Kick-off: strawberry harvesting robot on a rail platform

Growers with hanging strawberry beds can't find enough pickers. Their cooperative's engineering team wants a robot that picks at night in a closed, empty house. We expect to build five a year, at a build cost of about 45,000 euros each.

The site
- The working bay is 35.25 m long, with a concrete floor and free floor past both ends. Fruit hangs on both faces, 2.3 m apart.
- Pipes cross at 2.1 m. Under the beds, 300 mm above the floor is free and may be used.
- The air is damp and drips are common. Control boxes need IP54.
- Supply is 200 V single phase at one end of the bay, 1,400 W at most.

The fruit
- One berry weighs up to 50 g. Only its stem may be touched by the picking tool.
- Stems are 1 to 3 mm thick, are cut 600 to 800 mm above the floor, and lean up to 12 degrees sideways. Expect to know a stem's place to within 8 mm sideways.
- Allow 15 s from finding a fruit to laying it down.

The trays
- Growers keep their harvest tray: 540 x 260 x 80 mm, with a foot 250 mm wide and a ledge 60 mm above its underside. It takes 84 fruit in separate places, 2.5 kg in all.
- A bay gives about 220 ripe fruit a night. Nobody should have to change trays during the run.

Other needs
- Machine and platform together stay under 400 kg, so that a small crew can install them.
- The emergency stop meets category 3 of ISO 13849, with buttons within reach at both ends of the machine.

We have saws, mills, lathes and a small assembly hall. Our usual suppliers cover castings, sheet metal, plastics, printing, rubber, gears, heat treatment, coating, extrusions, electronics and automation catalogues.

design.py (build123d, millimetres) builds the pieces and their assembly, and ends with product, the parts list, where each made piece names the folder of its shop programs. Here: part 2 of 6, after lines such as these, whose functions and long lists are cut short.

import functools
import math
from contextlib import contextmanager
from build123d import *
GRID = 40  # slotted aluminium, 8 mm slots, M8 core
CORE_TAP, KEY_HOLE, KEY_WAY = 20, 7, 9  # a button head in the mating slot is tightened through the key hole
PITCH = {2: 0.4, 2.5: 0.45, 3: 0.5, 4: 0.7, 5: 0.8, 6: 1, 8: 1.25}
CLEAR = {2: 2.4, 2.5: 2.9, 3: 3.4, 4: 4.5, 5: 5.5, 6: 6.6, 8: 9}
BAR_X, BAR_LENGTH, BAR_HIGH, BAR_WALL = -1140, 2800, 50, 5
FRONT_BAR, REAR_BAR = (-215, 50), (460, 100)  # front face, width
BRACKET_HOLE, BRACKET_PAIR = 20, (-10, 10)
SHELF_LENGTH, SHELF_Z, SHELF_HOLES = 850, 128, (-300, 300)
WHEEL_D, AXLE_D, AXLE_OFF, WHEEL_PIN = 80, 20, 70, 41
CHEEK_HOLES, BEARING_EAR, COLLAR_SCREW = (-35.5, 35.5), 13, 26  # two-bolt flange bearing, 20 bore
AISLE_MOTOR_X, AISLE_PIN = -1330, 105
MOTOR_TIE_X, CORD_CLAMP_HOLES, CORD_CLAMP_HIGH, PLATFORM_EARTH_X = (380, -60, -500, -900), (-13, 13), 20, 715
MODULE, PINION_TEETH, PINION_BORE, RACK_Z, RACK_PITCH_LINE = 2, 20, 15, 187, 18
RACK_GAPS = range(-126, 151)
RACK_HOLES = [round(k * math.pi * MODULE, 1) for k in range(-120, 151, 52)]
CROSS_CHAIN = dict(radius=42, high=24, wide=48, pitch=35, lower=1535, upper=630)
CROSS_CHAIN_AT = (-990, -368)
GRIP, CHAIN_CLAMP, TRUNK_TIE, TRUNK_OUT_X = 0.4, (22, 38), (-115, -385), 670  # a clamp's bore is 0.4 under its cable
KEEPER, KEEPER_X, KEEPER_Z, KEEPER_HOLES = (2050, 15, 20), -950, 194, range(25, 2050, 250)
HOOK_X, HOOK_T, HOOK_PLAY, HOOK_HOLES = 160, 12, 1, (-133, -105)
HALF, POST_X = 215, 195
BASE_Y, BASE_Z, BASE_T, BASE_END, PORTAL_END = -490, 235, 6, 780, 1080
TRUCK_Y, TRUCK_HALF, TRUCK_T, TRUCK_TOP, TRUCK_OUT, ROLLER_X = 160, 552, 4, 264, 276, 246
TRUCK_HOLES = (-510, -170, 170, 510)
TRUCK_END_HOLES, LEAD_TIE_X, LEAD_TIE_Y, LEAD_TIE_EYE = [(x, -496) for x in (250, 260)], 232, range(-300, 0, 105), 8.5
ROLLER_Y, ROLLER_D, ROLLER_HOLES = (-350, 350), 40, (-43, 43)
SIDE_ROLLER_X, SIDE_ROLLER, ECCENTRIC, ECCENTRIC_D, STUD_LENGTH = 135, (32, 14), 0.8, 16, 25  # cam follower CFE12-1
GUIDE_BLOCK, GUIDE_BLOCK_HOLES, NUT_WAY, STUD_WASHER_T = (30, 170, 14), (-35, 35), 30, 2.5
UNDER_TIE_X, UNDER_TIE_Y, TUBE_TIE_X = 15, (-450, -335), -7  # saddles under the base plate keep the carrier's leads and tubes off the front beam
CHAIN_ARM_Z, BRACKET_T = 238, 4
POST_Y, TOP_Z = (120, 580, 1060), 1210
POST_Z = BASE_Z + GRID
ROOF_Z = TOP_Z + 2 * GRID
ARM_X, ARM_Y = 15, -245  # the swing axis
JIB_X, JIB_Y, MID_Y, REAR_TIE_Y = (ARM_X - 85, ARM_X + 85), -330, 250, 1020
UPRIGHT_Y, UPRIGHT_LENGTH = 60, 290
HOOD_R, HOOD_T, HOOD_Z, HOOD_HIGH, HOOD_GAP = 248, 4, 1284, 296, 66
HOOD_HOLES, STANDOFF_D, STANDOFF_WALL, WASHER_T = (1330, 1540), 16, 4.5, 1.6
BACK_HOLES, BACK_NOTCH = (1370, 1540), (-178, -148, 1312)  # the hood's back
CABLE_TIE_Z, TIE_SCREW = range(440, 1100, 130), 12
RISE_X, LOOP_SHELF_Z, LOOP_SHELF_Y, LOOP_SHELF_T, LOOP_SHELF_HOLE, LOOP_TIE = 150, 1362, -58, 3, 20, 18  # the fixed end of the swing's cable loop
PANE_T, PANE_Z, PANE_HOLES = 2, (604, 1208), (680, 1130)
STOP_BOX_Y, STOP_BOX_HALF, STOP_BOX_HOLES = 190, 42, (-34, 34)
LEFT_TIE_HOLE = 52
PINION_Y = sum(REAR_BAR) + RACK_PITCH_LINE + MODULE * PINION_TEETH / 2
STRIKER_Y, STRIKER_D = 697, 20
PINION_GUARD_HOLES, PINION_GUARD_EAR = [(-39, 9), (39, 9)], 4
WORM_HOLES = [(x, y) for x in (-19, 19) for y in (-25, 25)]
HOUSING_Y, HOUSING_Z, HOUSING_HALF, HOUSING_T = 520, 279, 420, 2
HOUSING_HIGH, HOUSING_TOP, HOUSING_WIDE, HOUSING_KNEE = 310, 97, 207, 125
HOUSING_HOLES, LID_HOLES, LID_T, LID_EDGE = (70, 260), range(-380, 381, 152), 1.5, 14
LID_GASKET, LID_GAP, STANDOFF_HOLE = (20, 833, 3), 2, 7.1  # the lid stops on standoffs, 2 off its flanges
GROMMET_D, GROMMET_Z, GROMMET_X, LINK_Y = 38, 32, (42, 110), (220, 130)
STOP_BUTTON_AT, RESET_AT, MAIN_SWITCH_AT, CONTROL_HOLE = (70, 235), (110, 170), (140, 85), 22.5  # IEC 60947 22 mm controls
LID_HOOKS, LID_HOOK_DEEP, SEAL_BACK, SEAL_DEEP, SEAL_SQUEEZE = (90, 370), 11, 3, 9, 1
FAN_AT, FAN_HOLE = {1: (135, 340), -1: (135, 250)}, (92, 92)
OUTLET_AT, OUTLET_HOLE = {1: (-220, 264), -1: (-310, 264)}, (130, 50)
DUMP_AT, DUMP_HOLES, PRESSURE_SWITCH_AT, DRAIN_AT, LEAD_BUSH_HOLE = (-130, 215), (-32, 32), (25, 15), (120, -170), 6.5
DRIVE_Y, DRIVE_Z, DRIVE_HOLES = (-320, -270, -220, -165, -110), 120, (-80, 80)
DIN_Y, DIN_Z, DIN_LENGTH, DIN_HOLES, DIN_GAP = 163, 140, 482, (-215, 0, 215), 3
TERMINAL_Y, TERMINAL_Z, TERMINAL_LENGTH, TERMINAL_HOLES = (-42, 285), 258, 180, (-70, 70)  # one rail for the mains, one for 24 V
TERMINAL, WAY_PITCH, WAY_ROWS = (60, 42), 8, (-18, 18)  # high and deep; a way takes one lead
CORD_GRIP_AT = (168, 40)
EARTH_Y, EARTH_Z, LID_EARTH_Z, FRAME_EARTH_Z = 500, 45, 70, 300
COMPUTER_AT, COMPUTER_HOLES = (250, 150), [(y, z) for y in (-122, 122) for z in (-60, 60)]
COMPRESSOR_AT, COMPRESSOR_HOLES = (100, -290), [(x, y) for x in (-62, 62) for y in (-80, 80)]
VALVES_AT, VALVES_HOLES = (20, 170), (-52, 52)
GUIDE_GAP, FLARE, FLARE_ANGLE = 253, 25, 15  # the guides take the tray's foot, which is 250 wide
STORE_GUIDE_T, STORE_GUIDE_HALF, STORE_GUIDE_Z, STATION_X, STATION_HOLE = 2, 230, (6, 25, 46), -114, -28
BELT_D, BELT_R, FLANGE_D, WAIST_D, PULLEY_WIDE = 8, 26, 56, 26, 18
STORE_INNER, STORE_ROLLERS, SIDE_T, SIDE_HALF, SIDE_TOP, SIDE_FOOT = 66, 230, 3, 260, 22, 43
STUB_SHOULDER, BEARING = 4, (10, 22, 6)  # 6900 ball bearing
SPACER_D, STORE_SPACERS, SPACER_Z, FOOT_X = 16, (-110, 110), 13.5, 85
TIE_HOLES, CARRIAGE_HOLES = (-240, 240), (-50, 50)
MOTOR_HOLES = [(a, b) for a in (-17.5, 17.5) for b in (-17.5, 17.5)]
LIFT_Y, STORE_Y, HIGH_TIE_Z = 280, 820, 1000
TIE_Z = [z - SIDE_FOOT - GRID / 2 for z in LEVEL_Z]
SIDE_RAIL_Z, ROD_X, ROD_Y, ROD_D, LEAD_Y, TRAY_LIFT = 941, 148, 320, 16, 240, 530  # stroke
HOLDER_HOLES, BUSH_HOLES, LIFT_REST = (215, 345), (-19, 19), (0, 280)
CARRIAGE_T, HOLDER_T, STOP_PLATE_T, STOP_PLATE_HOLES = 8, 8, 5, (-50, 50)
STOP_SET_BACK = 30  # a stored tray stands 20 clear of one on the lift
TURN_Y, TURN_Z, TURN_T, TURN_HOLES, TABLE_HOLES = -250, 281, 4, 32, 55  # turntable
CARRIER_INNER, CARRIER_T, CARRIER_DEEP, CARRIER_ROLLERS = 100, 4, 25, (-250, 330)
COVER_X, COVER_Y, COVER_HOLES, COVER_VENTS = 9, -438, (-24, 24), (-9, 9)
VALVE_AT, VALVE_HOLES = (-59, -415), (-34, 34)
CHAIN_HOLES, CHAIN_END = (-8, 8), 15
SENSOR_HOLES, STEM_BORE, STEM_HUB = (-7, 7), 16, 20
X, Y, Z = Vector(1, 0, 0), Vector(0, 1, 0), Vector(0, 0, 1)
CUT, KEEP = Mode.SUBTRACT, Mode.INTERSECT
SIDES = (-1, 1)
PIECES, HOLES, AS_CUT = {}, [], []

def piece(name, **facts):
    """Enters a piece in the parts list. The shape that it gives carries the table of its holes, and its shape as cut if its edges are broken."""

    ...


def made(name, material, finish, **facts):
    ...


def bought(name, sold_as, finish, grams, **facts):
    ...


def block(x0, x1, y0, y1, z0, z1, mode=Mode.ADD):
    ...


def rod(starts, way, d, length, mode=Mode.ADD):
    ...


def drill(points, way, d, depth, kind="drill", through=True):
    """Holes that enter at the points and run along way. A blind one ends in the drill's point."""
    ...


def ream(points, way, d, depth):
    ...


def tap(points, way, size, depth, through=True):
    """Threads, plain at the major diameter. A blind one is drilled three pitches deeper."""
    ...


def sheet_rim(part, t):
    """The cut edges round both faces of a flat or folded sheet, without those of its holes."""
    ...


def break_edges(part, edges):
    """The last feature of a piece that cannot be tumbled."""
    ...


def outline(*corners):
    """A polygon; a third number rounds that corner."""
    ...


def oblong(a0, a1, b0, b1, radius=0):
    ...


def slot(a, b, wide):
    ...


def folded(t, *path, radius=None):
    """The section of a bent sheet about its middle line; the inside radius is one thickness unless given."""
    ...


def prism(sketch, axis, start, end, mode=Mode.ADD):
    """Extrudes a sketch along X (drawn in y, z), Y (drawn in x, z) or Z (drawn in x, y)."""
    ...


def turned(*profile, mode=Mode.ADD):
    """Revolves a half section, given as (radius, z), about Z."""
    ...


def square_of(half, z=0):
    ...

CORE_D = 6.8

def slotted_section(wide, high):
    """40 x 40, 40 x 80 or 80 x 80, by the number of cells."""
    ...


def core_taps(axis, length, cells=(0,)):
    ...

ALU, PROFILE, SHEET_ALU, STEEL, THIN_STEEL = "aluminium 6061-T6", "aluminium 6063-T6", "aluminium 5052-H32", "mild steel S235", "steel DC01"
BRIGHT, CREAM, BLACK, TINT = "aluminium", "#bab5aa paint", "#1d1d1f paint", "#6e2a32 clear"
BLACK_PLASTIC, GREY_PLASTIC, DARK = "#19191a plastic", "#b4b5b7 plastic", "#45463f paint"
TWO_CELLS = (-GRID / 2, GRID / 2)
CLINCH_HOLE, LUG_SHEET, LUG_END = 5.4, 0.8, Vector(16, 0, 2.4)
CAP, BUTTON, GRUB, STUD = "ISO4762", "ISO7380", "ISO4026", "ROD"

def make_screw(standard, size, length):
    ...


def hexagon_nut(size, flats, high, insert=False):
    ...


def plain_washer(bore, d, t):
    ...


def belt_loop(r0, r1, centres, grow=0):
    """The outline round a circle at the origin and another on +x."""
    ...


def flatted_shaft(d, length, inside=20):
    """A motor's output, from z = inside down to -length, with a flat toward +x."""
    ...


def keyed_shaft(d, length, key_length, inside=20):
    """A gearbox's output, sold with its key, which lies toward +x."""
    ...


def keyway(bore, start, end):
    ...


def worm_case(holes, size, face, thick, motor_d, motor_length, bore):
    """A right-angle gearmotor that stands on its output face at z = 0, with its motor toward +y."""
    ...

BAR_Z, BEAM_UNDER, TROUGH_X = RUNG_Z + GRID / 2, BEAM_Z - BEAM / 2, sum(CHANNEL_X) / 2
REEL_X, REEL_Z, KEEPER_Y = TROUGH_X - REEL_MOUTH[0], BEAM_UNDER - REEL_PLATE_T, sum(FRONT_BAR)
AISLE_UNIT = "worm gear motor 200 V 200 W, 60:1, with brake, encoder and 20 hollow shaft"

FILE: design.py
@bought("Aisle gearmotor", AISLE_UNIT, DARK, 4600)
def make_aisle_gearmotor():
    with BuildPart() as case:
        prism(oblong(-38, 38, -46, 46, 8), Z, 0, 8)
        prism(oblong(-82, 38, -28, 28, 8), Z, 8, 96)
        rod((-45, 28, 58), Y, 74, 130)
        rod((-45, 158, 58), Y, 60, 35)  # brake and encoder
        rod((0, 0, 0), Z, 32.1, 96, CUT)
        drill([(0, y, 0) for y in CHEEK_HOLES], Z, 7, 8)
    return case.part


@bought("Aisle output", AISLE_UNIT, "steel", 500)
def make_aisle_output():
    with BuildPart() as sleeve:
        turned((AXLE_D / 2, 1), (16, 1), (16, 97), (18, 97), (18, 113), (AXLE_D / 2, 113))
        ream([(-18, 0, AISLE_PIN)], X, 6, 36)
    return sleeve.part


@bought("Rack", "rack module 2, 20 x 20 x 1740, drilled", "blackened steel", 4700, material="steel C45")
def make_rack():
    step, lean = math.pi * MODULE, math.tan(math.radians(20))
    flank = [(step / 4 + 0.1 + lean * d, RACK_PITCH_LINE + d) for d in (MODULE, -1.25 * MODULE)]
    gap = [(-x, y) for x, y in flank] + flank[::-1]
    left, right = (RACK_GAPS[0] - 0.5) * step, (RACK_GAPS[-1] + 0.5) * step
    with BuildPart() as rack:
        prism(outline((left, 0), (left, flank[0][1]), *[(k * step + x, y) for k in RACK_GAPS for x, y in gap], (right, flank[0][1]), (right, 0)), Z, -10, 10)
        drill([(x, 0, 0) for x in RACK_HOLES], Y, CLEAR[5], 9)
        drill([(x, 9, 0) for x in RACK_HOLES], Y, 9.5, 12)
    return rack.part


@bought("Pinion", "spur gear module 2, 20 teeth, 15 bore with keyway, hardened", "blackened steel", 220, material="steel C45")
def make_pinion():
    pitch_r = MODULE * PINION_TEETH / 2
    base_r, root_r = pitch_r * math.cos(math.radians(20)), pitch_r - 1.25 * MODULE
    roll = lambda r: math.degrees(math.tan(math.acos(base_r / r)) - math.acos(base_r / r))
    radii = [base_r + (pitch_r + MODULE - base_r) * k / 4 for k in range(5)]
    flank = [(r, 90 / PINION_TEETH + roll(pitch_r) - roll(max(r, base_r))) for r in [root_r, *radii]]
    tooth = [(r, -a) for r, a in flank] + flank[::-1]
    with BuildPart() as gear:
        prism(outline(*[tuple((X * r).rotate(Axis.Z, a + 360 * k / PINION_TEETH))[:2] for k in range(PINION_TEETH) for r, a in tooth]), Z, -10, 10)
        rod((0, 0, 10), Z, 32, 14)
        rod((0, 0, -10), Z, PINION_BORE, 34, CUT)
        keyway(PINION_BORE, -10, 24)
        tap([(16, 0, 17)], -X, 5, 7)
    return gear.part


CROSS_UNIT = "worm gear motor 200 V 100 W, 60:1, with brake, encoder and 15 shaft"


@bought("Cross gearmotor", CROSS_UNIT, DARK, 2300)
def make_cross_gearmotor():
    return worm_case(WORM_HOLES, 5, (52, 70), 62, 58, 105, PINION_BORE)


@bought("Cross output", CROSS_UNIT, "steel", 165)
def make_cross_output():
    return keyed_shaft(PINION_BORE, BASE_Z - RACK_Z + 10, 32, 60)


@made("Pinion guard", "PA12", BLACK_PLASTIC)
def make_pinion_guard():
    """Hangs under the base plate, 2 mm off the rack, and is open only to the rack."""
    floor = RACK_Z - 11.5 - BASE_UNDER
    with BuildPart() as guard:
        prism(oblong(-30, 30, -16, 34, 2), Z, floor, 0)
        prism(oblong(-27, 27, -20, 31, 2), Z, floor, 0, CUT)
        prism(oblong(-30, 30, -34, 34, 2), Z, floor - 2.5, floor)
        for side in SIDES:
            prism(outline((side * 29, 0), (side * 46, 0, 4), (side * 46, 18, 4), (side * 29, 18)), Z, -PINION_GUARD_EAR, 0)
        drill([(x, y, 0) for x, y in PINION_GUARD_HOLES], -Z, CLEAR[4], PINION_GUARD_EAR)
    return guard.part


# ---------------------------------------------------------------- table
BASE_UNDER = BASE_Z - BASE_T
UNDER_TIES = [(UNDER_TIE_X, y, BASE_UNDER) for y in UNDER_TIE_Y] + [(TUBE_TIE_X, UNDER_TIE_Y[1], BASE_UNDER)]
ROLLER_Z = BAR_Z + BAR_HIGH + ROLLER_D / 2
CHAIN_ARM_Y = [CROSS_CHAIN_AT[1] + d for d in (-11, 11)]
FRONT_BRACKET_Y = BASE_Y + 30
REAR_BAR_Y, SIDE_ROLLER_Y = REAR_BAR[0] + REAR_BAR[1] / 2, [s * (REAR_BAR[1] + SIDE_ROLLER[0]) / 2 for s in SIDES]
CROSS_SWITCH_AT = (-90, 736)  # under the plate, 4 over its flag


@made("Base plate", ALU, CREAM)
def make_base_plate():
    with BuildPart() as plate:
        prism(oblong(5 - HALF, HALF - 5, BASE_Y, BASE_END, 3), Z, -BASE_T, 0)
        drill([(s * POST_X, TRUCK_Y + y, 0) for s in SIDES for y in TRUCK_HOLES], -Z, CLEAR[6], BASE_T)
        drill([(0, STRIKER_Y, 0), (*LIFT_REST, 0)], -Z, CLEAR[6], BASE_T)
        drill([(s * HOOK_X, y, 0) for s in SIDES for y in HOOK_HOLES], -Z, CLEAR[6], BASE_T)
        drill([(s * POST_X, y, 0) for s in SIDES for y in POST_Y[:2]], -Z, KEY_WAY, BASE_T)  # the posts' foot screws stay within reach
        drill([(s * ROD_X, ROD_Y, 0) for s in SIDES], -Z, CLEAR[8], BASE_T)
        drill([(x0 + s * x, y0 + s * y, 0) for x0, y0, s in ((0, PINION_Y, 1), (-ROD_X, LEAD_Y, -1)) for x, y in WORM_HOLES], -Z, CLEAR[5], BASE_T)
        drill([(0, PINION_Y, 0)], -Z, 22, BASE_T)
        drill([(s * SIDE_ROLLER_X, REAR_BAR_Y + y, 0) for s in SIDES for y in GUIDE_BLOCK_HOLES], -Z, CLEAR[6], BASE_T)
        drill([(s * SIDE_ROLLER_X, REAR_BAR_Y + y, 0) for s in SIDES for y in SIDE_ROLLER_Y], -Z, NUT_WAY, BASE_T)  # the side rollers are set from above
        drill([(0, TURN_Y, 0)], -Z, 30, BASE_T)
        tap([(x, TURN_Y + y, 0) for x, y, _ in square_of(TABLE_HOLES)], -Z, 5, BASE_T)
        tap([(s * (POST_X - GRID / 2 - BRACKET_HOLE), FRONT_BRACKET_Y + d, 0) for s in SIDES for d in BRACKET_PAIR], -Z, 5, BASE_T)
        tap([(COVER_X + x, COVER_Y - 10, 0) for x in COVER_HOLES] + [(VALVE_AT[0], VALVE_AT[1] + y, 0) for y in VALVE_HOLES], -Z, 4, BASE_T)
        tap([(CROSS_SWITCH_AT[0], CROSS_SWITCH_AT[1] + y, 0) for y in SENSOR_HOLES], -Z, 3, BASE_T)
        tap([(x, PINION_Y + y, 0) for x, y in PINION_GUARD_HOLES], -Z, 4, BASE_T)
        tap([(TRUNK_TIE[0], TRUNK_TIE[1] + TIE_SCREW, 0)], -Z, 5, BASE_T)
        drill([(CROSS_SWITCH_AT[0] + 30, CROSS_SWITCH_AT[1], 0)], -Z, 18, BASE_T)
        break_edges(plate.part, sheet_rim(plate.part, BASE_T))
    return plate.part


@made("Truck", STEEL, "#a9a9a6 paint")
def make_truck():
    """The side of the table; its rollers stand in the hollow. z = 0 is the floor of the greenhouse."""
    t, foot, top = TRUCK_T, BASE_UNDER - TRUCK_T / 2, TRUCK_TOP - TRUCK_T / 2
    with BuildPart() as truck:
        prism(folded(t, (POST_X - 15, foot), (HALF + 3, foot), (HALF + 3, top), (TRUCK_OUT - t / 2, top), (TRUCK_OUT - t / 2, 216)), Y, -TRUCK_HALF, TRUCK_HALF)
        prism(folded(t, (-TRUCK_HALF - 9, 216), (-TRUCK_HALF - 9, top), (TRUCK_HALF + 9, top), (TRUCK_HALF + 9, 216)), X, ROLLER_X - 21, ROLLER_X + 21)
        drill([(POST_X, y, BASE_UNDER) for y in TRUCK_HOLES], -Z, CLEAR[6], t)
        drill([(POST_X, s * (y - TRUCK_Y), BASE_UNDER) for s in SIDES for y in POST_Y[:2]], -Z, KEY_WAY, t)
        tap([(ROLLER_X, y + d, TRUCK_TOP) for y in ROLLER_Y for d in ROLLER_HOLES], -Z, 4, t)
        drill([(x, y, TRUCK_TOP) for x, y in TRUCK_END_HOLES], -Z, 4, t)
        tap([(TRUCK_OUT, TRUCK_Y - y, CHAIN_ARM_Z) for y in CHAIN_ARM_Y], -X, 4, t)
        break_edges(truck.part, sheet_rim(truck.part, t))
    return truck.part


PLAIN_CASTOR = "rigid castor, urethane wheel 40 x 62, sealed bearings"


@bought("Plain roller fork", PLAIN_CASTOR, "zinc steel", 220)
def make_plain_roller_fork():
    top = TRUCK_TOP - TRUCK_T - ROLLER_Z
    with BuildPart() as fork:
        block(-20, 20, -50, 50, top - 4, top)
        for side in SIDES:
            prism(outline((-20, top), (-9, -9, 6), (9, -9, 6), (20, top)), Y, side * 32, side * 36)
        rod((0, -32, 0), Y, 10, 64)
        drill([(0, y, top) for y in ROLLER_HOLES], -Z, CLEAR[4], 4)
    return fork.part


@bought("Plain roller", PLAIN_CASTOR, "#c9a33c plastic", 240)
def make_plain_roller():
    with BuildPart() as roller:
        turned((5.05, -31.5), (ROLLER_D / 2, -31.5, 2), (ROLLER_D / 2, 31.5, 2), (5.05, 31.5))
    return roller.part


@made("Guide block", ALU, BRIGHT)
def make_guide_block():
    """Its two side rollers grip the bar that carries the rack. They keep the pinion's centre distance, and take the aisle's starts and stops."""
    wide, long, high = GUIDE_BLOCK
    with BuildPart() as guide:
        block(-wide / 2, wide / 2, -long / 2, long / 2, -high, 0)
        ream([(0, y, 0) for y in SIDE_ROLLER_Y], -Z, ECCENTRIC_D, high)
        tap([(0, y, 0) for y in GUIDE_BLOCK_HOLES], -Z, 6, high)
    return guide.part


FOLLOWER_UNIT = "stainless cam follower CFE12-1, 32 x 14, sealed needle bearing, with eccentric collar and hexagon socket"


@bought("Side roller stud", FOLLOWER_UNIT, "stainless steel", 60, threads=[dict(male=True, d=12, pitch=1.5, **{"from": [0, 0, 12], "to": [0, 0, STUD_LENGTH]})])
def make_side_roller_stud():
    """Turning it moves the roller 0.8 either way: the rear one sets the backlash, the front one takes out the play."""
    foot = -0.6 - SIDE_ROLLER[1]
    with BuildPart() as stud:
        turned((0, foot), (11.5, foot), (11.5, foot + 2), (8, foot + 2), (8, -2.6), (11.5, -2.6), (11.5, 0), (6, 0), (6, STUD_LENGTH - 1), (5, STUD_LENGTH), (0, STUD_LENGTH))
        rod((ECCENTRIC, 0, 0), Z, ECCENTRIC_D - 0.04, 11)
        with BuildSketch(Plane.XY.offset(STUD_LENGTH)):
            RegularPolygon(3, 6, major_radius=False)
        extrude(amount=-5, mode=CUT)
    return stud.part


@bought("Side roller", FOLLOWER_UNIT, "stainless steel", 50)
def make_side_roller():
    r, foot = SIDE_ROLLER[0] / 2, -0.6 - SIDE_ROLLER[1]
    with BuildPart() as ring:
        turned((11.55, foot), (r, foot, 0.6), (r, -0.6, 0.6), (11.55, -0.6), (11.55, -2.65), (8.05, -2.65), (8.05, foot + 2.05), (11.55, foot + 2.05))
    return ring.part


@piece("Side roller washer", bought="ISO7089 M12")
def make_side_roller_washer():
    return plain_washer(13, 24, STUD_WASHER_T)


@piece("Side roller nut", bought="ISO4035 M12x1.5")
def make_side_roller_nut():
    return hexagon_nut(12, 18, 6)


@made("Keeper hook", STEEL, "zinc steel")
def make_keeper_hook():
    """Hangs under the base plate with its toe just below the keeper rail, so that the portal cannot tip."""
    toe, throat, back = KEEPER_Z - KEEPER[2] / 2 - HOOK_PLAY, KEEPER_Y + KEEPER[1] + 7, HOOK_HOLES[1] + 10
    with BuildPart() as hook:
        prism(outline((throat, BASE_UNDER), (throat, toe, 3), (KEEPER_Y + 3, toe, 1), (KEEPER_Y + 3, toe - 17, 3), (throat + 18, toe - 17, 8), (back, BASE_UNDER - 26, 8), (back, BASE_UNDER)), X, -HOOK_T / 2, HOOK_T / 2)
        tap([(0, y, BASE_UNDER) for y in HOOK_HOLES], -Z, 6, 12, False)
    return hook.part


@made("Striker", "stainless steel 304", "stainless steel")
def make_striker():
    with BuildPart() as pin:
        rod((0, 0, 0), -Z, STRIKER_D, 50)
        tap([(0, 0, 0)], -Z, 6, 14, False)
    return pin.part


CHAIN_ARM_TOP = SHELF_Z + 2 * CROSS_CHAIN["radius"]
CHAIN_TOW_X = CROSS_CHAIN_AT[0] + CROSS_CHAIN["upper"] - CHAIN_END


@made("Chain arm", STEEL, CREAM)
def make_chain_arm():
    t, reach, high = BRACKET_T, CHAIN_TOW_X + TRUCK_OUT, CHAIN_ARM_Z - CHAIN_ARM_TOP
    with BuildPart() as arm:
        prism(folded(t, (reach - 16, -t / 2), (-t / 2, -t / 2), (-t / 2, high + 10)), Y, -22, 22)
        drill([(0, y - CROSS_CHAIN_AT[1], high) for y in CHAIN_ARM_Y], -X, CLEAR[4], t)
        tap([(reach, y, 0) for y in CHAIN_HOLES], -Z, 4, t)
    return arm.part


@bought("Proximity switch", "inductive proximity switch 24 V, 7 mm range, flat, 30 x 22 x 10", "#d9a520 plastic", 25)
def make_proximity_switch():
    with BuildPart() as switch:
        prism(oblong(-20, 10, -11, 11, 2), Z, 0, 10)
        drill([(0, y, 0) for y in SENSOR_HOLES], Z, CLEAR[3], 10)
    return switch.part


# ---------------------------------------------------------------- portal
TIE_LENGTH = 2 * POST_X - GRID
JIB_LENGTH = MID_Y - GRID / 2 - JIB_Y
SIDE_RAIL_LENGTH = POST_Y[1] - POST_Y[0] - GRID
LEFT_GAP, RIGHT_GAP, NOSE_GAP = JIB_X[0] + POST_X - GRID, POST_X - JIB_X[1] - GRID, JIB_X[1] - JIB_X[0] - GRID
FRONT_TIE_Y = GRID / 2
BACK_Y = UPRIGHT_Y + GRID / 2 + STOP_SET_BACK


@made("Base rail", PROFILE, BRIGHT)
def make_base_rail():
    with BuildPart() as rail:
        prism(slotted_section(1, 1), Y, 0, PORTAL_END - BASE_Y)
        drill([(0, y - BASE_Y, GRID / 2) for y in POST_Y], -Z, KEY_HOLE, GRID)
    return rail.part


def post():
    prism(slotted_section(1, 1), Z, 0, TOP_Z - POST_Z)
    core_taps(Z, TOP_Z - POST_Z)
    drill([(0, -GRID / 2, SIDE_RAIL_Z - POST_Z)], Y, KEY_HOLE, GRID)


@made("Front post", PROFILE, BRIGHT)
def make_front_post():
    with BuildPart() as front:
        post()
    return front.part


@made("Store post", PROFILE, BRIGHT)
def make_store_post():
    with BuildPart() as rear:
        post()
        drill([(-GRID / 2, 0, z - POST_Z) for z in (*TIE_Z, HIGH_TIE_Z)], X, KEY_HOLE, GRID)
    return rear.part


@made("Cross tie", PROFILE, BRIGHT)
def make_cross_tie():
    with BuildPart() as tie:
        prism(slotted_section(1, 1), X, 0, TIE_LENGTH)
        core_taps(X, TIE_LENGTH)
    return tie.part


@made("Side rail", PROFILE, BRIGHT)
def make_side_rail():
    with BuildPart() as rail:
        prism(slotted_section(1, 1), Y, 0, SIDE_RAIL_LENGTH)
        core_taps(Y, SIDE_RAIL_LENGTH)
    return rail.part


@made("Roof beam", PROFILE, BRIGHT)
def make_roof_beam():
    with BuildPart() as beam:
        prism(slotted_section(1, 2), Y, 0, PORTAL_END)
        drill([(0, y, GRID) for y in (UPRIGHT_Y, *POST_Y)], -Z, KEY_HOLE, 2 * GRID)
        drill([(-GRID / 2, y, z) for y in (FRONT_TIE_Y, MID_Y, REAR_TIE_Y) for z in TWO_CELLS], X, KEY_HOLE, GRID)
    return beam.part


def roof_tie(length):
    prism(slotted_section(1, 2), X, 0, length)
    core_taps(X, length, TWO_CELLS)


@made("Roof tie", PROFILE, BRIGHT)
def make_roof_tie():
    with BuildPart() as tie:
        roof_tie(TIE_LENGTH)
        drill([(x + TIE_LENGTH / 2, -GRID / 2, z) for x in JIB_X for z in TWO_CELLS], Y, KEY_HOLE, GRID)
    return tie.part


@made("Left tie", PROFILE, BRIGHT)
def make_left_tie():
    with BuildPart() as tie:
        roof_tie(LEFT_GAP)
        drill([(LEFT_TIE_HOLE, -GRID / 2, z) for z in TWO_CELLS], Y, KEY_HOLE, GRID)
    return tie.part


@made("Right tie", PROFILE, BRIGHT)
def make_right_tie():
    with BuildPart() as tie:
        roof_tie(RIGHT_GAP)
    return tie.part


@made("Nose tie", PROFILE, BRIGHT)
def make_nose_tie():
    with BuildPart() as tie:
        roof_tie(NOSE_GAP)
    return tie.part


@made("Cantilever", PROFILE, BRIGHT)
def make_cantilever():
    with BuildPart() as beam:
        prism(slotted_section(1, 2), Y, 0, JIB_LENGTH)
        tap([(0, JIB_LENGTH, z) for z in TWO_CELLS], -Y, 8, CORE_TAP)
        drill([(-GRID / 2, y, z) for y in (GRID / 2, FRONT_TIE_Y - JIB_Y) for z in TWO_CELLS], X, KEY_HOLE, GRID)
    return beam.part


@made("Hood upright", PROFILE, BRIGHT)
def make_hood_upright():
    with BuildPart() as upright:
        prism(slotted_section(1, 1), Z, 0, UPRIGHT_LENGTH)
        core_taps(Z, UPRIGHT_LENGTH)
        break_edges(upright.part, upright.faces().sort_by(Axis.Z)[-1].outer_wire().edges())
    return upright.part


def end_cap(cells, columns=(0,)):
    with BuildPart() as cap:
        prism(oblong(columns[0] - GRID / 2, columns[-1] + GRID / 2, cells[0] - GRID / 2, cells[-1] + GRID / 2, 2), Y, -3, 0)
        rod([(x, 0, z) for x in columns for z in cells], Y, CORE_D + 0.08, 10)
    return cap.part


@bought("Small cap", "end cap with a ribbed peg for a 40 x 40 section", GREY_PLASTIC, 5, material="PA6")
def make_small_cap():
    return end_cap((0,))


@bought("Large cap", "end cap with ribbed pegs for a 40 x 80 section", GREY_PLASTIC, 10, material="PA6")
def make_large_cap():
    return end_cap(TWO_CELLS)


@bought("Beam cap", "end cap with ribbed pegs for an 80 x 80 section", GREY_PLASTIC, 23, material="PA6")
def make_beam_cap():
    return end_cap(TWO_CELLS, TWO_CELLS)

@bought("Cable tie", "screw-on saddle with releasable cable tie", BLACK_PLASTIC, 4, material="PA6")
def make_cable_tie():
    with BuildPart() as tie:
        prism(oblong(-18.5, 18.5, -30, 0, 6), Z, -3, 3)
        prism(oblong(-17.2, 17.2, -28.7, -3, 4.7), Z, -3, 3, CUT)
        prism(oblong(-7, 7, -3, 20, 3), Y, -3, 0)
        drill([(0, 0, TIE_SCREW)], -Y, CLEAR[5], 3)
    return tie.part


@made("Hood", "acrylic", TINT)
def make_hood():
    """Open above and below; the origin is the centre of its curve."""
    back = BACK_Y + HOOD_T - ARM_Y
    with BuildPart() as hood:
        with BuildSketch():
            Circle(HOOD_R + HOOD_T)
            Circle(HOOD_R, mode=CUT)
            split(bisect_by=Plane.XZ)
            for side in SIDES:
                add(oblong(side * HOOD_R, side * (HOOD_R + HOOD_T), 0, back))
        extrude(amount=HOOD_HIGH)
        for side in SIDES:
            drill([(side * HOOD_R, UPRIGHT_Y - ARM_Y, z - HOOD_Z) for z in HOOD_HOLES], X * side, 7, HOOD_T)
    return hood.part


@made("Hood back", "acrylic", "clear")
def make_hood_back():
    """Shuts the hood between the belts and the stop knobs. The notch passes two leads."""
    left, right, (start, end, high), top = HOOD_GAP / 2 - HOOD_R + 1, HOOD_GAP / 2 + HOOD_R - 1, BACK_NOTCH, HOOD_Z + HOOD_HIGH
    with BuildPart() as pane:
        prism(outline((left, ROOF_Z + 2, 4), (start, ROOF_Z + 2, 2), (start, high, 6), (end, high, 6), (end, ROOF_Z + 2, 2), (right, ROOF_Z + 2, 4), (right, top, 4), (left, top, 4)), Y, 0, HOOD_T)
        drill([(s * POST_X, 0, z) for s in SIDES for z in BACK_HOLES], Y, 8, HOOD_T)
    return pane.part


@made("Loop shelf", SHEET_ALU, BRIGHT)
def make_loop_shelf():
    """Spans the swing belt between the hood's uprights. The cable loop is tied to its ear and lies on it; its front edge is turned down."""
    t, front, rear, edge = LOOP_SHELF_T, LOOP_SHELF_Y, UPRIGHT_Y - GRID / 2, RISE_X - 26
    with BuildPart() as shelf:
        prism(folded(t, (front + t / 2, -14), (front + t / 2, t / 2), (rear - t / 2, t / 2), (rear - t / 2, LOOP_SHELF_HOLE + 10)), X, 2 - HALF, HALF - 2)
        block(edge, HALF, front, 12, -14, t, CUT)
        prism(folded(t, (20, t / 2), (t / 2, t / 2), (t / 2, LOOP_TIE + 24)), X, RISE_X - 18, RISE_X + 18)
        block(ARM_X, POST_X - 18, rear - 8, rear, 0, 2 * LOOP_SHELF_HOLE, CUT)
        prism(oblong(ARM_X + 38, RISE_X + 22, 20, UPRIGHT_Y, 4), Z, 0, t)
        prism(oblong(ARM_X - 38, ARM_X + 38, rear - 20, rear + 10, 4), Z, 0, 2 * LOOP_SHELF_HOLE, CUT)  # clears the swing servo
        drill([(s * POST_X, rear, LOOP_SHELF_HOLE) for s in SIDES] + [(RISE_X, t, LOOP_TIE + TIE_SCREW)], -Y, CLEAR[5], t)
    return shelf.part


def standoff(length):
    with BuildPart() as tube:
        rod((0, 0, 0), Z, STANDOFF_D, length)
        rod((0, 0, 0), Z, STANDOFF_D - 2 * STANDOFF_WALL, length, CUT)
    return tube.part


@made("Hood standoff", ALU, BRIGHT)
def make_hood_standoff():
    return standoff(HOOD_GAP)


@bought("Hood washer", "large washer ISO 7093 M6, 18 x 1.6", "stainless steel", 3)
def make_hood_washer():
    return plain_washer(6.4, 18, WASHER_T)


@made("Side pane", "acrylic", TINT)
def make_side_pane():
    with BuildPart() as pane:
        prism(oblong(POST_Y[0] - GRID / 2, PORTAL_END, *PANE_Z, 4), X, 0, PANE_T)
        drill([(0, y, z) for y in POST_Y for z in PANE_HOLES], X, 8, PANE_T)
    return pane.part


STOP_BOX_UNIT, STOP_BOX_HIGH = "slim emergency stop station for a 40 mm section, IP65, two NC contacts, 24 V, plugs in and out", 30
KNOB_STEM = [(0, 0), (0, -10), (11, -10), (11, -4), (8, -4), (8, 0)]


@bought("Stop box", STOP_BOX_UNIT, "#e3c21c plastic", 70)
def make_stop_box():
    with BuildPart() as box:
        prism(oblong(-GRID / 2, GRID / 2, -STOP_BOX_HALF, STOP_BOX_HALF, 5), Z, 0, STOP_BOX_HIGH)
        drill([(0, y, 0) for y in STOP_BOX_HOLES], Z, CLEAR[5], STOP_BOX_HIGH)
        drill([(0, y, 4) for y in STOP_BOX_HOLES], Z, 10, STOP_BOX_HIGH)
        turned(*[(r, STOP_BOX_HIGH + z) for r, z in KNOB_STEM], mode=CUT)
    return box.part


@bought("Stop knob", STOP_BOX_UNIT, "#c8281e plastic", 15)
def make_stop_knob():
    with BuildPart() as knob:
        turned(*KNOB_STEM[1:], (13, 0), (13, 12), (20, 12), (20, 26, 6), (0, 26))
    return knob.part


TOWER, TIER, TOWER_BASE = "signal tower 28 mm, three tiers, LED 24 V 2 W, M8 stud", 29, 20


@bought("Signal tower", TOWER, GREY_PLASTIC, 70, threads=[dict(male=True, d=8, pitch=1.25, **{"from": [0, 0, 0], "to": [0, 0, -14]})])
def make_signal_tower():
    with BuildPart() as tower:
        turned((0, -14), (4, -14), (4, 0), (14, 0), (14, TOWER_BASE), (4, TOWER_BASE), (4, TOWER_BASE + 3 * TIER), (14, TOWER_BASE + 3 * TIER), (14, TOWER_BASE + 3 * TIER + 3, 2), (0, TOWER_BASE + 3 * TIER + 3))
    return tower.part


def tier():
    with BuildPart() as lens:
        turned((4, 0), (14, 0, 1), (14, TIER, 1), (4, TIER))
    return lens.part


@bought("Green tier", TOWER, "#2fbf62 plastic", 12)
def make_green_tier():
    return tier()


@bought("Amber tier", TOWER, "#ee7a1e plastic", 12)
def make_amber_tier():
    return tier()


@bought("Red tier", TOWER, "#c8281e plastic", 12)
def make_red_tier():
    return tier()


# ---------------------------------------------------------------- housings and what they hold
# clinch nuts and standoffs, by the face on which they sit
TOP_NUTS = [(LID_EDGE, y, HOUSING_HIGH - LID_GAP - HOUSING_T) for y in LID_HOLES]
LIP_NUTS = [(HOUSING_WIDE - LID_GAP - HOUSING_T, y, LID_EDGE) for y in LID_HOLES]
FLOOR_NUTS = [(COMPRESSOR_AT[0] + x, COMPRESSOR_AT[1] + y, 0) for x, y in COMPRESSOR_HOLES]
RAIL_NUTS = [(0, DIN_Y + y, DIN_Z) for y in DIN_HOLES] + [(0, y + d, TERMINAL_Z) for y in TERMINAL_Y for d in TERMINAL_HOLES]
WALL_NUTS = {
    1: [(0, y, DRIVE_Z + z) for y in DRIVE_Y for z in DRIVE_HOLES] + RAIL_NUTS,
    -1: [(0, COMPUTER_AT[0] + y, COMPUTER_AT[1] + z) for y, z in COMPUTER_HOLES] + [(0, VALVES_AT[0] + y, VALVES_AT[1]) for y in VALVES_HOLES]
    + [(0, DUMP_AT[0], DUMP_AT[1] + z) for z in DUMP_HOLES],
}
CORD_GRIP_SCREWS = [(CORD_GRIP_AT[0] + x, CORD_GRIP_AT[1], 0) for x in CORD_CLAMP_HOLES]


def lid_line(inset, start, end, radius=0):
    """The lid's middle line, moved inward: from x = start on top to z = end at the side."""
    top, out = HOUSING_HIGH + LID_T / 2, HOUSING_WIDE + LID_T / 2
    slope = math.atan2(top - HOUSING_KNEE - 1, out - HOUSING_TOP - 1)
    upper, knee = inset * math.tan(slope / 2), inset * math.tan(math.pi / 4 - slope / 2)
    return [(start, top - inset, 0), (HOUSING_TOP + 1 - upper, top - inset, radius), (out - inset, HOUSING_KNEE + 1 - knee, radius), (out - inset, end, 0)]


def centred(at, size, radius):
    return oblong(at[0] - size[0] / 2, at[0] + size[0] / 2, at[1] - size[1] / 2, at[1] + size[1] / 2, radius)


def housing(side):
    """A box open to the outside and above. side 1: the right one, whose -y end faces the front. Its corner seams are closed with polyurethane sealant."""
    t, high, wide, half = HOUSING_T, HOUSING_HIGH - LID_GAP, HOUSING_WIDE - LID_GAP, HOUSING_HALF
    end_wall = outline((2 * t, 0), *lid_line(SEAL_BACK, 2 * t, 0))
    prism(folded(t, (wide - t / 2, 26), (wide - t / 2, t / 2), (t / 2, t / 2), (t / 2, high - t / 2), (26, high - t / 2)), Y, 5 - half, half - 5)
    prism(folded(t, (20, t / 2 - half), (t / 2, t / 2 - half), (t / 2, half - t / 2), (20, half - t / 2)), Z, 5, high - 5)
    prism(oblong(3 * t, wide - 3 * t, t + 0.5 - half, half - t - 0.5), Z, 0, t)
    for end in SIDES:
        prism(end_wall, Y, end * half, end * (half - t))
    drill([(0, side * (y - HOUSING_Y), z) for y in POST_Y[:2] for z in HOUSING_HOLES], X, CLEAR[6], t)
    drill([(0, side * y, GROMMET_Z) for y in LINK_Y], X, GROMMET_D, t)
    drill([(STOP_BUTTON_AT[0], side * half, STOP_BUTTON_AT[1])], Y * -side, CONTROL_HOLE, t)
    drill(TOP_NUTS, Z, STANDOFF_HOLE, t)
    drill(LIP_NUTS, X, STANDOFF_HOLE, t)
    drill(WALL_NUTS[side], X, CLINCH_HOLE, t)
    drill([(0, side * (EARTH_Y - HOUSING_Y), EARTH_Z)], X, 4, t)
    prism(centred(FAN_AT[side], FAN_HOLE, 1), Z, 0, t, CUT)  # filtered air comes in through the floor and leaves high in the inner wall
    prism(centred(OUTLET_AT[side], OUTLET_HOLE, 1), X, 0, t, CUT)


def housing_rim(part):
    """Its cut edges but the short ones in the corner reliefs, which the sealant covers."""
    return [edge for edge in sheet_rim(part, HOUSING_T) if edge.length > 5 * HOUSING_T]


@made("Right housing", THIN_STEEL, CREAM)
def make_right_housing():
    with BuildPart() as box:
        housing(1)
        drill([(x, -HOUSING_HALF, GROMMET_Z) for x in GROMMET_X], Y, GROMMET_D, HOUSING_T)
        drill([(x, HOUSING_HALF, z) for x, z in (RESET_AT, MAIN_SWITCH_AT)], -Y, CONTROL_HOLE, HOUSING_T)
        drill(CORD_GRIP_SCREWS, Z, CLEAR[5], HOUSING_T)
        break_edges(box.part, housing_rim(box.part))
    return box.part


@made("Left housing", THIN_STEEL, CREAM)
def make_left_housing():
    with BuildPart() as box:
        housing(-1)
        drill(FLOOR_NUTS, Z, CLINCH_HOLE, HOUSING_T)
        drill([(*DRAIN_AT, 0)], Z, LEAD_BUSH_HOLE, HOUSING_T)
        break_edges(box.part, housing_rim(box.part))
    return box.part


@made("Housing lid", THIN_STEEL, CREAM)
def make_housing_lid():
    """Hangs by two hooks behind the housing's inner wall when its screws are out."""
    t, top, behind = LID_T, HOUSING_HIGH + LID_T / 2, -0.5 - LID_T / 2
    with BuildPart() as lid:
        prism(folded(t, *[p[:2] for p in lid_line(0, 3, 0)], radius=2), Y, -HOUSING_HALF - 4, HOUSING_HALF + 4)
        for side in SIDES:
            prism(folded(t, (behind, top - LID_HOOK_DEEP), (behind, top), (LID_EDGE, top), radius=2), Y, *[side * y for y in LID_HOOKS])
        drill([(LID_EDGE, y, HOUSING_HIGH) for y in LID_HOLES], Z, 5, t)
        drill([(HOUSING_WIDE, y, LID_EDGE) for y in LID_HOLES], X, 5, t)
        drill([(HOUSING_WIDE, 0, LID_EARTH_Z)], X, 4, t)  # flush earth stud
        break_edges(lid.part, sheet_rim(lid.part, t))
    return lid.part


@bought("Lid seal", "clip-on edge seal for 2 mm sheet, with steel clips inside and a sponge back, 430 long", "black rubber", 25, material="rubber EPDM")
def make_lid_seal():
    """Grips the edge of an end wall. The lid squeezes its back by 30%."""
    band = lambda outer, radius: outline(*lid_line(outer, 6, 4, radius), *lid_line(SEAL_DEEP, 6, 4)[::-1])
    with BuildPart() as seal:
        prism(band(LID_T / 2 - SEAL_SQUEEZE, 2), Y, -HOUSING_T / 2 - 1.5, HOUSING_T / 2 + 1.5)
        prism(band(SEAL_BACK, 0), Y, 0.03 - HOUSING_T / 2, HOUSING_T / 2 - 0.03, CUT)
    return seal.part


@made("Lid gasket", "foam", "black rubber")
def make_lid_gasket():
    """Self-adhesive closed-cell sheet along a long joint of the lid, from one edge seal to the other. The lid squeezes it by a third."""
    with BuildPart() as gasket:
        prism(centred((0, 0), LID_GASKET, 0), Z, 0, LID_GASKET[2])
        drill([(0, y, 0) for y in LID_HOLES], Z, 7.5, LID_GASKET[2])
    return gasket.part


@piece("Lid standoff", bought="STANDOFF M4x4")
def make_lid_standoff():
    return plain_washer(4, STANDOFF_HOLE, HOUSING_T + LID_GAP)


@bought("Lid screw", "sealing button screw ISO 7380 M4 x 6, with a captive ring under its head", "stainless steel", 1, threads=[dict(male=True, d=4, pitch=PITCH[4], **{"from": [0, 0, 0], "to": [0, 0, -6]})])
def make_lid_screw():
    return Part(make_screw(BUTTON, 4, 6).wrapped)


def snap_in_grille(size, rim, deep):
    """Its louvred flange lies under z = 0, and two barbs catch behind the wall. The mat is undrawn"""
    (a, b), t = [s / 2 - 0.2 for s in size], HOUSING_T
    prism(oblong(-a - rim, a + rim, -b - rim, b + rim, 4), Z, -6, 0)
    prism(oblong(-a, a, -b, b, 2), Z, 0, deep)
    prism(oblong(2 - a, a - 2, 2 - b, b - 2, 1), Z, -3, deep, CUT)
    for side in SIDES:
        prism(outline((side * b, t), (side * (b + 0.8), t), (side * b, t + 5)), X, -12, 12)
    with Locations((0, 0, -4.5)), GridLocations(0, 8, 1, int(2 * b - 4) // 8):
        Box(2 * a - 8, 5.5, 3, mode=CUT)


@bought("Filter fan", "snap-in filter fan 24 V 5 W, 60 m3/h, IP54, with finger guard, for a 92 x 92 cut-out", GREY_PLASTIC, 280, material="ABS")
def make_filter_fan():
    with BuildPart() as fan:
        snap_in_grille(FAN_HOLE, 12, 45)
        rod((0, 0, 20), Z, 36, 25)
        with Locations((0, 0, 43.5)), GridLocations(0, 8, 1, 11):
            Box(FAN_HOLE[0] - 2, 1.6, 3)
    return fan.part


@bought("Outlet filter", "snap-in outlet filter with louvres, IP54, for a 130 x 50 cut-out", GREY_PLASTIC, 60, material="ABS")
def make_outlet_filter():
    with BuildPart() as grille:
        snap_in_grille(OUTLET_HOLE, 6, 14)
    return grille.part


@bought("Grommet", "rubber grommet for a 38 hole in 2 mm sheet", "black rubber", 8, material="rubber EPDM")
def make_grommet():
    """Once the leads are laid, it is packed with duct-sealing putty."""
    r = GROMMET_D / 2
    with BuildPart() as grommet:
        turned((r - 2, -3), (r + 5, -3, 1.5), (r + 5, 0), (r, 0), (r, HOUSING_T), (r + 1, HOUSING_T), (r - 1, HOUSING_T + 3), (r - 2, HOUSING_T + 3))
    return grommet.part


STOP_UNIT = "emergency stop button 22 mm, two NC contacts, 24 V"


CONTROL_THREAD = [dict(male=True, d=22, pitch=1, **{"from": [0, 0, 0], "to": [0, 0, -14]})]


@bought("Stop button", STOP_UNIT, "#c8281e plastic", 30, threads=CONTROL_THREAD)
def make_stop_button():
    with BuildPart() as button:
        turned((0, -14), (11, -14), (11, 0), (15, 0), (15, 14), (20, 14), (20, 28, 6), (0, 28))
    return button.part


def contact_block(wide, high, deep):
    with BuildPart() as contacts:
        block(-wide / 2, wide / 2, -high / 2, high / 2, -deep, 0)
        rod((0, 0, 0), -Z, 22, 14, CUT)
        HOLES.append(dict(kind="tap", at=Z * 0, way=-Z, d=22, pitch=1, depth=14, through=False))
    return contacts.part


@bought("Stop contacts", "contact block for a 22 mm button, two NC, 24 V 3 A", BLACK_PLASTIC, 35)
def make_stop_contacts():
    return contact_block(30, 40, 45)


@bought("Reset button", "flush push button 22 mm, blue, IP65", "#3f72b5 plastic", 18, threads=CONTROL_THREAD)
def make_reset_button():
    with BuildPart() as button:
        turned((0, -14), (11, -14), (11, 0), (15, 0), (15, 11, 2), (12, 11), (12, 10), (0, 10))
    return button.part


@bought("Reset contacts", "contact block for a 22 mm button, one NO, 24 V 3 A", BLACK_PLASTIC, 25)
def make_reset_contacts():
    return contact_block(30, 40, 45)


@bought("Main switch handle", "padlockable rotary handle for a main switch, 22 mm centre fixing, IP65", "#c8281e plastic", 45, threads=CONTROL_THREAD)
def make_main_switch_handle():
    with BuildPart() as handle:
        turned((0, -14), (11, -14), (11, 0), (24, 0), (24, 12, 2), (0, 12))
        prism(oblong(-5, 5, -24, 24, 4), Z, 12, 32)
        rod((-5, 12, 22), X, 8, 10, CUT)
    return handle.part


@bought("Main switch", "two-pole load-break switch 250 V 20 A with earth terminal and terminal covers, for a 22 mm handle", BLACK_PLASTIC, 110)
def make_main_switch():
    return contact_block(44, 44, 55)


def wall_drive(wide, deep):
    """Stands out from the wall along +x, with a lug above and below and sockets on its face."""
    with BuildPart() as drive:
        block(0, 3, -wide / 2, wide / 2, DRIVE_HOLES[0] - 7, DRIVE_HOLES[1] + 7)
        block(3, deep, -wide / 2, wide / 2, -72, 72)
        for z in (-55, -15, 25):
            block(deep, deep + 10, -8, 8, z, z + 28)
        for y in (-12, -4, 4, 12):
            block(10, 50, y - 2, y + 2, 66, 72, CUT)
        drill([(0, 0, z) for z in DRIVE_HOLES], X, 5, 3)
    return drive.part


@bought("Servo drive", "servo drive 200 V 200 W, 1.5 A, 4.5 A peak, with brake output, two-channel STO, ready and alarm outputs and RS-485", BLACK_PLASTIC, 800)
def make_servo_drive():
    return wall_drive(40, 130)


@bought("Travel drive", "brushless motor drive 200 V 200 W, 1.6 A, 4 A peak, with brake output, two-channel STO, ready and alarm outputs and RS-485", GREY_PLASTIC, 700)
def make_travel_drive():
    return wall_drive(45, 115)


def top_hat(length, holes):
    with BuildPart() as rail:
        half = [(0, 13.5), (6.5, 13.5), (6.5, 17.5), (7.5, 17.5), (7.5, 12.5), (1, 12.5)]
        prism(outline(*half, *[(x, -z) for x, z in half[::-1]]), Y, -length / 2, length / 2)
        drill([(0, y, 0) for y in holes], X, 5, 1)
    return rail.part


@bought("DIN rail", f"top-hat rail 35 x 7.5, EN 60715, {DIN_LENGTH} long", "zinc steel", 145)
def make_din_rail():
    return top_hat(DIN_LENGTH, DIN_HOLES)


@bought("Terminal rail", f"top-hat rail 35 x 7.5, EN 60715, {TERMINAL_LENGTH} long", "zinc steel", 55)
def make_terminal_rail():
    return top_hat(TERMINAL_LENGTH, TERMINAL_HOLES)


def rail_clip(wide):
    block(6.5, 7.5, -wide, wide, -17.5, 17.5, CUT)
    block(4, 6.5, -wide, wide, -17, 17, CUT)


def din_device(wide, high, deep):
    """Clips over the lips of a 35 mm rail; its terminals lie on the steps above and below."""
    with BuildPart() as device:
        block(4, 0.7 * deep, -wide / 2, wide / 2, -high / 2, high / 2)
        block(0.7 * deep, deep, -wide / 2, wide / 2, -0.3 * high, 0.3 * high)
        rail_clip(wide)
    return device.part


def terminal_block(ways):
    """Two rows of push-in ways, entered from the front, between two end stops. Each way's poles are drawn as one opening"""
    (high, deep), wide = TERMINAL, (ways // 2 + 1) * WAY_PITCH
    with BuildPart() as terminals:
        block(4, deep, -wide / 2, wide / 2, -high / 2, high / 2)
        with Locations(*[(deep, 0, z) for z in WAY_ROWS]), GridLocations(0, WAY_PITCH, 1, ways // 2):
            Box(2, WAY_PITCH - 1, 14, mode=CUT)
        rail_clip(wide)
    return terminals.part


@bought("Earth terminal", "protective earth terminal block, 16 ways for 2.5 mm2, DIN rail clip", "#8fb52a plastic", 110)
def make_earth_terminal():
    return terminal_block(16)


@bought("Mains terminal", "finger-safe terminal block 250 V 20 A, 14 two-pole ways, bridged as 4 before the contactors and 10 behind them, DIN rail clip", GREY_PLASTIC, 130)
def make_mains_terminal():
    return terminal_block(14)


@bought("Low-voltage terminal", "distribution terminal block 24 V 20 A, 14 ways, with eight branches and a common 0 V, DIN rail clip", "#3f72b5 plastic", 130)
def make_low_voltage_terminal():
    return terminal_block(14)


@bought("Sensor terminal", "sensor terminal block, 22 ways, each with 24 V, 0 V and its signals, DIN rail clip", GREY_PLASTIC, 220)
def make_sensor_terminal():
    return terminal_block(22)


@bought("Fuse block", "electronic circuit protector 24 V, eight channels of 1 to 10 A, DIN rail clip", GREY_PLASTIC, 220)
def make_fuse_block():
    return din_device(42, 90, 100)


@bought("Leakage breaker", "overcurrent and earth-leakage breaker 200 V 10 A 30 mA, two poles, DIN rail clip", GREY_PLASTIC, 220)
def make_leakage_breaker():
    return din_device(36, 85, 75)


@bought("Contactor", "four-pole contactor 200 V 18 A with mirror contact, 24 V coil, DIN rail clip", BLACK_PLASTIC, 400)
def make_contactor():
    return din_device(45, 78, 95)


@bought("Safety relay", "two-channel safety relay 24 V with monitored reset, four safety contacts and a signal contact, DIN rail clip", "#e3c21c plastic", 200)
def make_safety_relay():
    return din_device(23, 100, 115)


@bought("Power supply", "power supply 200 V to 24 V 20 A 480 W, full load to 60 C, DIN rail clip", BRIGHT, 1100)
def make_power_supply():
    return din_device(63, 125, 118)


@bought("Controller", "PLC 24 V with 48 inputs, 24 outputs, five pulse axes, RS-485 and Ethernet, DIN rail clip", GREY_PLASTIC, 650)
def make_controller():
    return din_device(130, 90, 88)


@bought("Tray driver", "six-axis DC servo driver 24 V, 5 A and 8 A peak a channel, with separate motor supply, encoder inputs, brake output, enable and RS-485, DIN rail clip", "#2f7a45 plastic", 350)
def make_tray_driver():
    return din_device(70, 90, 62)


@bought("Vision computer", "fanless industrial PC 24 V 60 W with three camera ports", "#3a3d42 paint", 3800)
def make_vision_computer():
    with BuildPart() as computer:
        block(0, 3, -130, 130, -80, 80)
        block(3, 72, -114, 114, -85, 85)
        for k in range(-7, 8):
            block(72, 84, 15 * k - 2, 15 * k + 2, -85, 85)
        drill([(0, y, z) for y, z in COMPUTER_HOLES], X, 5, 3)
    return computer.part


@bought("Compressor", "oil-free compressor 200 V 150 W, 6 bar, on rubber mounts, with 1 l receiver, pressure switch, relief valve, automatic drain and filter regulator", "#56606b paint", 6500)
def make_compressor():
    with BuildPart() as compressor:
        prism(oblong(-70, 70, -90, 90, 6), Z, 0, 4)
        block(-40, 40, -60, 60, 4, 20)
        rod((0, -100, 62), Y, 100, 200)
        block(-35, 35, 30, 95, 90, 160)
        rod((-15, -105, 145), Y, 80, 125)
        drill([(x, y, 0) for x, y in COMPRESSOR_HOLES], Z, 5, 4)
    return compressor.part


@bought("Valve block", "manifold of four 5/2 solenoid valves 24 V 1 W, spring return, with exhaust throttles and 4 mm push-in ports", GREY_PLASTIC, 520)
def make_valve_block():
    with BuildPart() as manifold:
        block(0, 20, -60, 60, -25, 25)
        for y in (-33, -11, 11, 33):
            block(20, 52, y - 9, y + 9, -40, 45)
        drill([(0, y, 0) for y in VALVES_HOLES], X, CLEAR[4], 20)
    return manifold.part


@bought("Dump valve", "3/2 soft-start and exhaust solenoid valve 24 V 2 W, vents without current, with pressure switch on its outlet, silencer and 4 mm push-in ports", "#3f72b5 plastic", 300)
def make_dump_valve():
    with BuildPart() as valve:
        prism(oblong(-12, 12, DUMP_HOLES[0] - 7, DUMP_HOLES[1] + 7, 4), X, 0, 3)
        block(3, 40, -25, 25, -24, 24)
        block(40, 70, -11, 11, -8, 24)
        rod((40, 0, -16), X, 12, 24)
        rod((*PRESSURE_SWITCH_AT, 24), Z, 20, 30)  # pressure switch
        drill([(0, 0, z) for z in DUMP_HOLES], X, CLEAR[4], 3)
    return valve.part


# ---------------------------------------------------------------- conveyors
def belt_track(inner):
    """How far each belt runs from the middle of a conveyor whose sides stand inner from it."""
    return inner - STUB_SHOULDER - PULLEY_WIDE / 2


def belt_roller(inner, driven):
    """Two grooved pulleys and their waist in one. The driven one takes the motor's shaft at -z."""
    end, r, seat = inner - STUB_SHOULDER, FLANGE_D / 2, BEARING[1] / 2 - 0.004
    rim = [(WAIST_D / 2, end - PULLEY_WIDE), (r, end - PULLEY_WIDE), (r, end - 0.5), (r - 0.5, end)]
    bearing_seat = [(seat + 0.5, end), (seat, end - 0.5), (seat, end - BEARING[2]), (9, end - BEARING[2]), (9, end - 12), (0, end - 12)]
    shaft_bore = [(4.5, end), (4, end - 0.5), (4, end - 24), (0, end - 26.4)]
    with BuildPart() as roller:
        turned(*rim, *bearing_seat, *[(x, -z) for x, z in (rim + (shaft_bore if driven else bearing_seat))[::-1]])
        for side in SIDES:
            with Locations((0, 0, side * belt_track(inner))):
                Torus(BELT_R, BELT_D / 2, mode=CUT)
            turned(*[(x, side * belt_track(inner) + z * BELT_D / 2) for x, z in ((BELT_R, -1), (r, -1), (r, 1), (BELT_R, 1))], mode=CUT)
        if driven:
            tap([(BELT_R - BELT_D / 2 + 0.5, 0, -belt_track(inner))], -X, 4, 20)
    return roller.part


@made("Store drive roller", ALU, BRIGHT)
def make_store_drive_roller():
    return belt_roller(STORE_INNER, True)


@made("Store idler", ALU, BRIGHT)
def make_store_idler():
    return belt_roller(STORE_INNER, False)


@made("Carrier drive roller", ALU, BRIGHT)
def make_carrier_drive_roller():
    return belt_roller(CARRIER_INNER, True)


@made("Carrier idler", ALU, BRIGHT)
def make_carrier_idler():
    return belt_roller(CARRIER_INNER, False)


@made("Stub axle", "stainless steel 303", "stainless steel")
def make_stub_axle():
    r, end = BEARING[0] / 2 + 0.002, STUB_SHOULDER + BEARING[2]
    with BuildPart() as stub:
        turned((0, 0), (6.5, 0), (6.5, STUB_SHOULDER), (r, STUB_SHOULDER), (r, end - 0.5), (r - 0.5, end), (0, end))
        tap([(0, 0, end)], -Z, 5, end)
    return stub.part


def round_belt(centres):
    with BuildPart() as belt:
        with BuildSketch(Plane.YZ.shift_origin((0, BELT_R, 0)).offset(centres / 2)):
            Circle(BELT_D / 2)
        sweep(path=belt_loop(BELT_R, BELT_R, centres).wire(), is_frenet=False)
    return belt.part


@bought("Store belt", "round urethane belting 8 mm by the metre, cut to 1030, threaded round the rollers and butt-welded there", "black rubber", 65, material="rubber")
def make_store_belt():
    return round_belt(2 * STORE_ROLLERS)


@bought("Carrier belt", "round urethane belting 8 mm by the metre, cut to 1260, threaded round the rollers and butt-welded there", "black rubber", 80, material="rubber")
def make_carrier_belt():
    return round_belt(CARRIER_ROLLERS[1] - CARRIER_ROLLERS[0])


BELT_UNIT = "planetary gear motor 24 V 15 W, 45 rpm, 2 N m, with encoder, 8 mm shaft"


@bought("Belt gearmotor", BELT_UNIT, "steel", 400)
def make_belt_gearmotor():
    with BuildPart() as case:
        prism(oblong(-22, 22, -22, 22, 4), Z, 0, 5)
        rod((0, 0, 0), Z, 40, 32)
        rod((0, 0, 32), Z, 37, 44)
        rod((0, 0, 0), -Z, 22, 2.5)
        rod((0, 0, -2.5), Z, 8.1, 22.5, CUT)
        drill([(a, b, 0) for a, b in MOTOR_HOLES], Z, CLEAR[3], 5)
    return case.part


@bought("Belt motor shaft", BELT_UNIT, "steel", 20)
def make_belt_motor_shaft():
    return flatted_shaft(8, 26)


def store_side(side):
    inner, out = side * STORE_INNER, X * side
    mid = side * (STORE_INNER + SIDE_T / 2)
    prism(folded(SIDE_T, (mid, SIDE_TOP), (mid, SIDE_T / 2 - SIDE_FOOT), (side * (FOOT_X + 12), SIDE_T / 2 - SIDE_FOOT)), Y, -SIDE_HALF, SIDE_HALF)
    prism(slot((-STORE_ROLLERS - 4, 0), (10 - STORE_ROLLERS, 0), CLEAR[5]), X, inner, inner + side * SIDE_T, CUT)
    drill([(inner, y, SPACER_Z) for y in STORE_SPACERS], out, CLEAR[6], SIDE_T)
    drill([(side * FOOT_X, y, -SIDE_FOOT) for y in TIE_HOLES + CARRIAGE_HOLES], Z, CLEAR[6], SIDE_T)
    for y in (-165, -55, 0, 55, 165):
        drill([(inner, y, -8)], out, 24, SIDE_T)


@made("Store motor side", STEEL, "zinc steel")
def make_store_motor_side():
    with BuildPart() as plate:
        store_side(-1)
        drill([(-STORE_INNER, STORE_ROLLERS, 0)], -X, 22.3, SIDE_T)
        tap([(-STORE_INNER, STORE_ROLLERS + a, b) for a, b in MOTOR_HOLES], -X, 3, SIDE_T)
    return plate.part


@made("Store plain side", STEEL, "zinc steel")
def make_store_plain_side():
    with BuildPart() as plate:
        store_side(1)
        drill([(STORE_INNER, STORE_ROLLERS, 0)], X, CLEAR[5], SIDE_T)
    return plate.part


def flared_lip(t, line, half, low, high, axis):
    """The upright lip of a tray guide, which runs along X or Y. Both ends turn outward as a lead-in."""
    run, out = FLARE * math.cos(math.radians(FLARE_ANGLE)), math.copysign(FLARE * math.sin(math.radians(FLARE_ANGLE)), line)
    path = [(-half - run, line + out), (-half, line), (half, line), (half + run, line + out)]
    prism(folded(t, *[p if axis is X else p[::-1] for p in path]), Z, low, high)


@made("Store guide", THIN_STEEL, "zinc steel")
def make_store_guide():
    """Held by the spacers' screws on the +x side of a conveyor. Its holes pass the key for the foot screws, and the light of a station sensor."""
    t, (foot, shelf, top) = STORE_GUIDE_T, STORE_GUIDE_Z
    leg, lip, half = STORE_INNER + SIDE_T + t / 2, GUIDE_GAP / 2 + t / 2, STORE_ROLLERS - 35
    with BuildPart() as guide:
        prism(folded(t, (leg, foot), (leg, shelf), (lip, shelf), (lip, top)), Y, -half, half)
        flared_lip(t, lip, STORE_GUIDE_HALF, shelf + 2 * t, top, Y)
        drill([(leg - t / 2, y, SPACER_Z) for y in STORE_SPACERS], X, CLEAR[6], t)
        drill([(FOOT_X, y, shelf - t / 2) for y in CARRIAGE_HOLES] + [(-STATION_X, 0, shelf - t / 2)], Z, 12, t)
    return guide.part


def tie_rod(d, length, size, depth):
    with BuildPart() as bar:
        rod((0, 0, 0), Z, d, length)
        tap([(0, 0, 0)], Z, size, depth, False)
        tap([(0, 0, length)], -Z, size, depth, False)
    return bar.part


@made("Store spacer", ALU, BRIGHT)
def make_store_spacer():
    return tie_rod(SPACER_D, 2 * STORE_INNER, 6, 15)


@made("Lower stop plate", STEEL, DARK)
def make_lower_stop_plate():
    with BuildPart() as plate:
        prism(oblong(-150, 150, -14, 80, 3), Y, 0, STOP_PLATE_T)
        prism(outline((-38, 80), (38, 80), (38, 120, 3), (-38, 120, 3)), Y, 0, STOP_PLATE_T)
        drill([(x, 0, 0) for x in STOP_PLATE_HOLES], Y, CLEAR[6], STOP_PLATE_T)
    return plate.part


@made("Upper stop plate", STEEL, CREAM)
def make_upper_stop_plate():
    """Stands 15 above the belts, so that a tray lifts over it and comes out level under the high tie."""
    with BuildPart() as plate:
        prism(outline((-64, -14, 3), (64, -14, 3), (64, 14, 3), (12, 14, 3), (12, 108, 3), (-12, 108, 3), (-12, 14, 3), (-64, 14, 3)), Y, 0, STOP_PLATE_T)
        drill([(x, 0, 0) for x in STOP_PLATE_HOLES], Y, CLEAR[6], STOP_PLATE_T)
    return plate.part
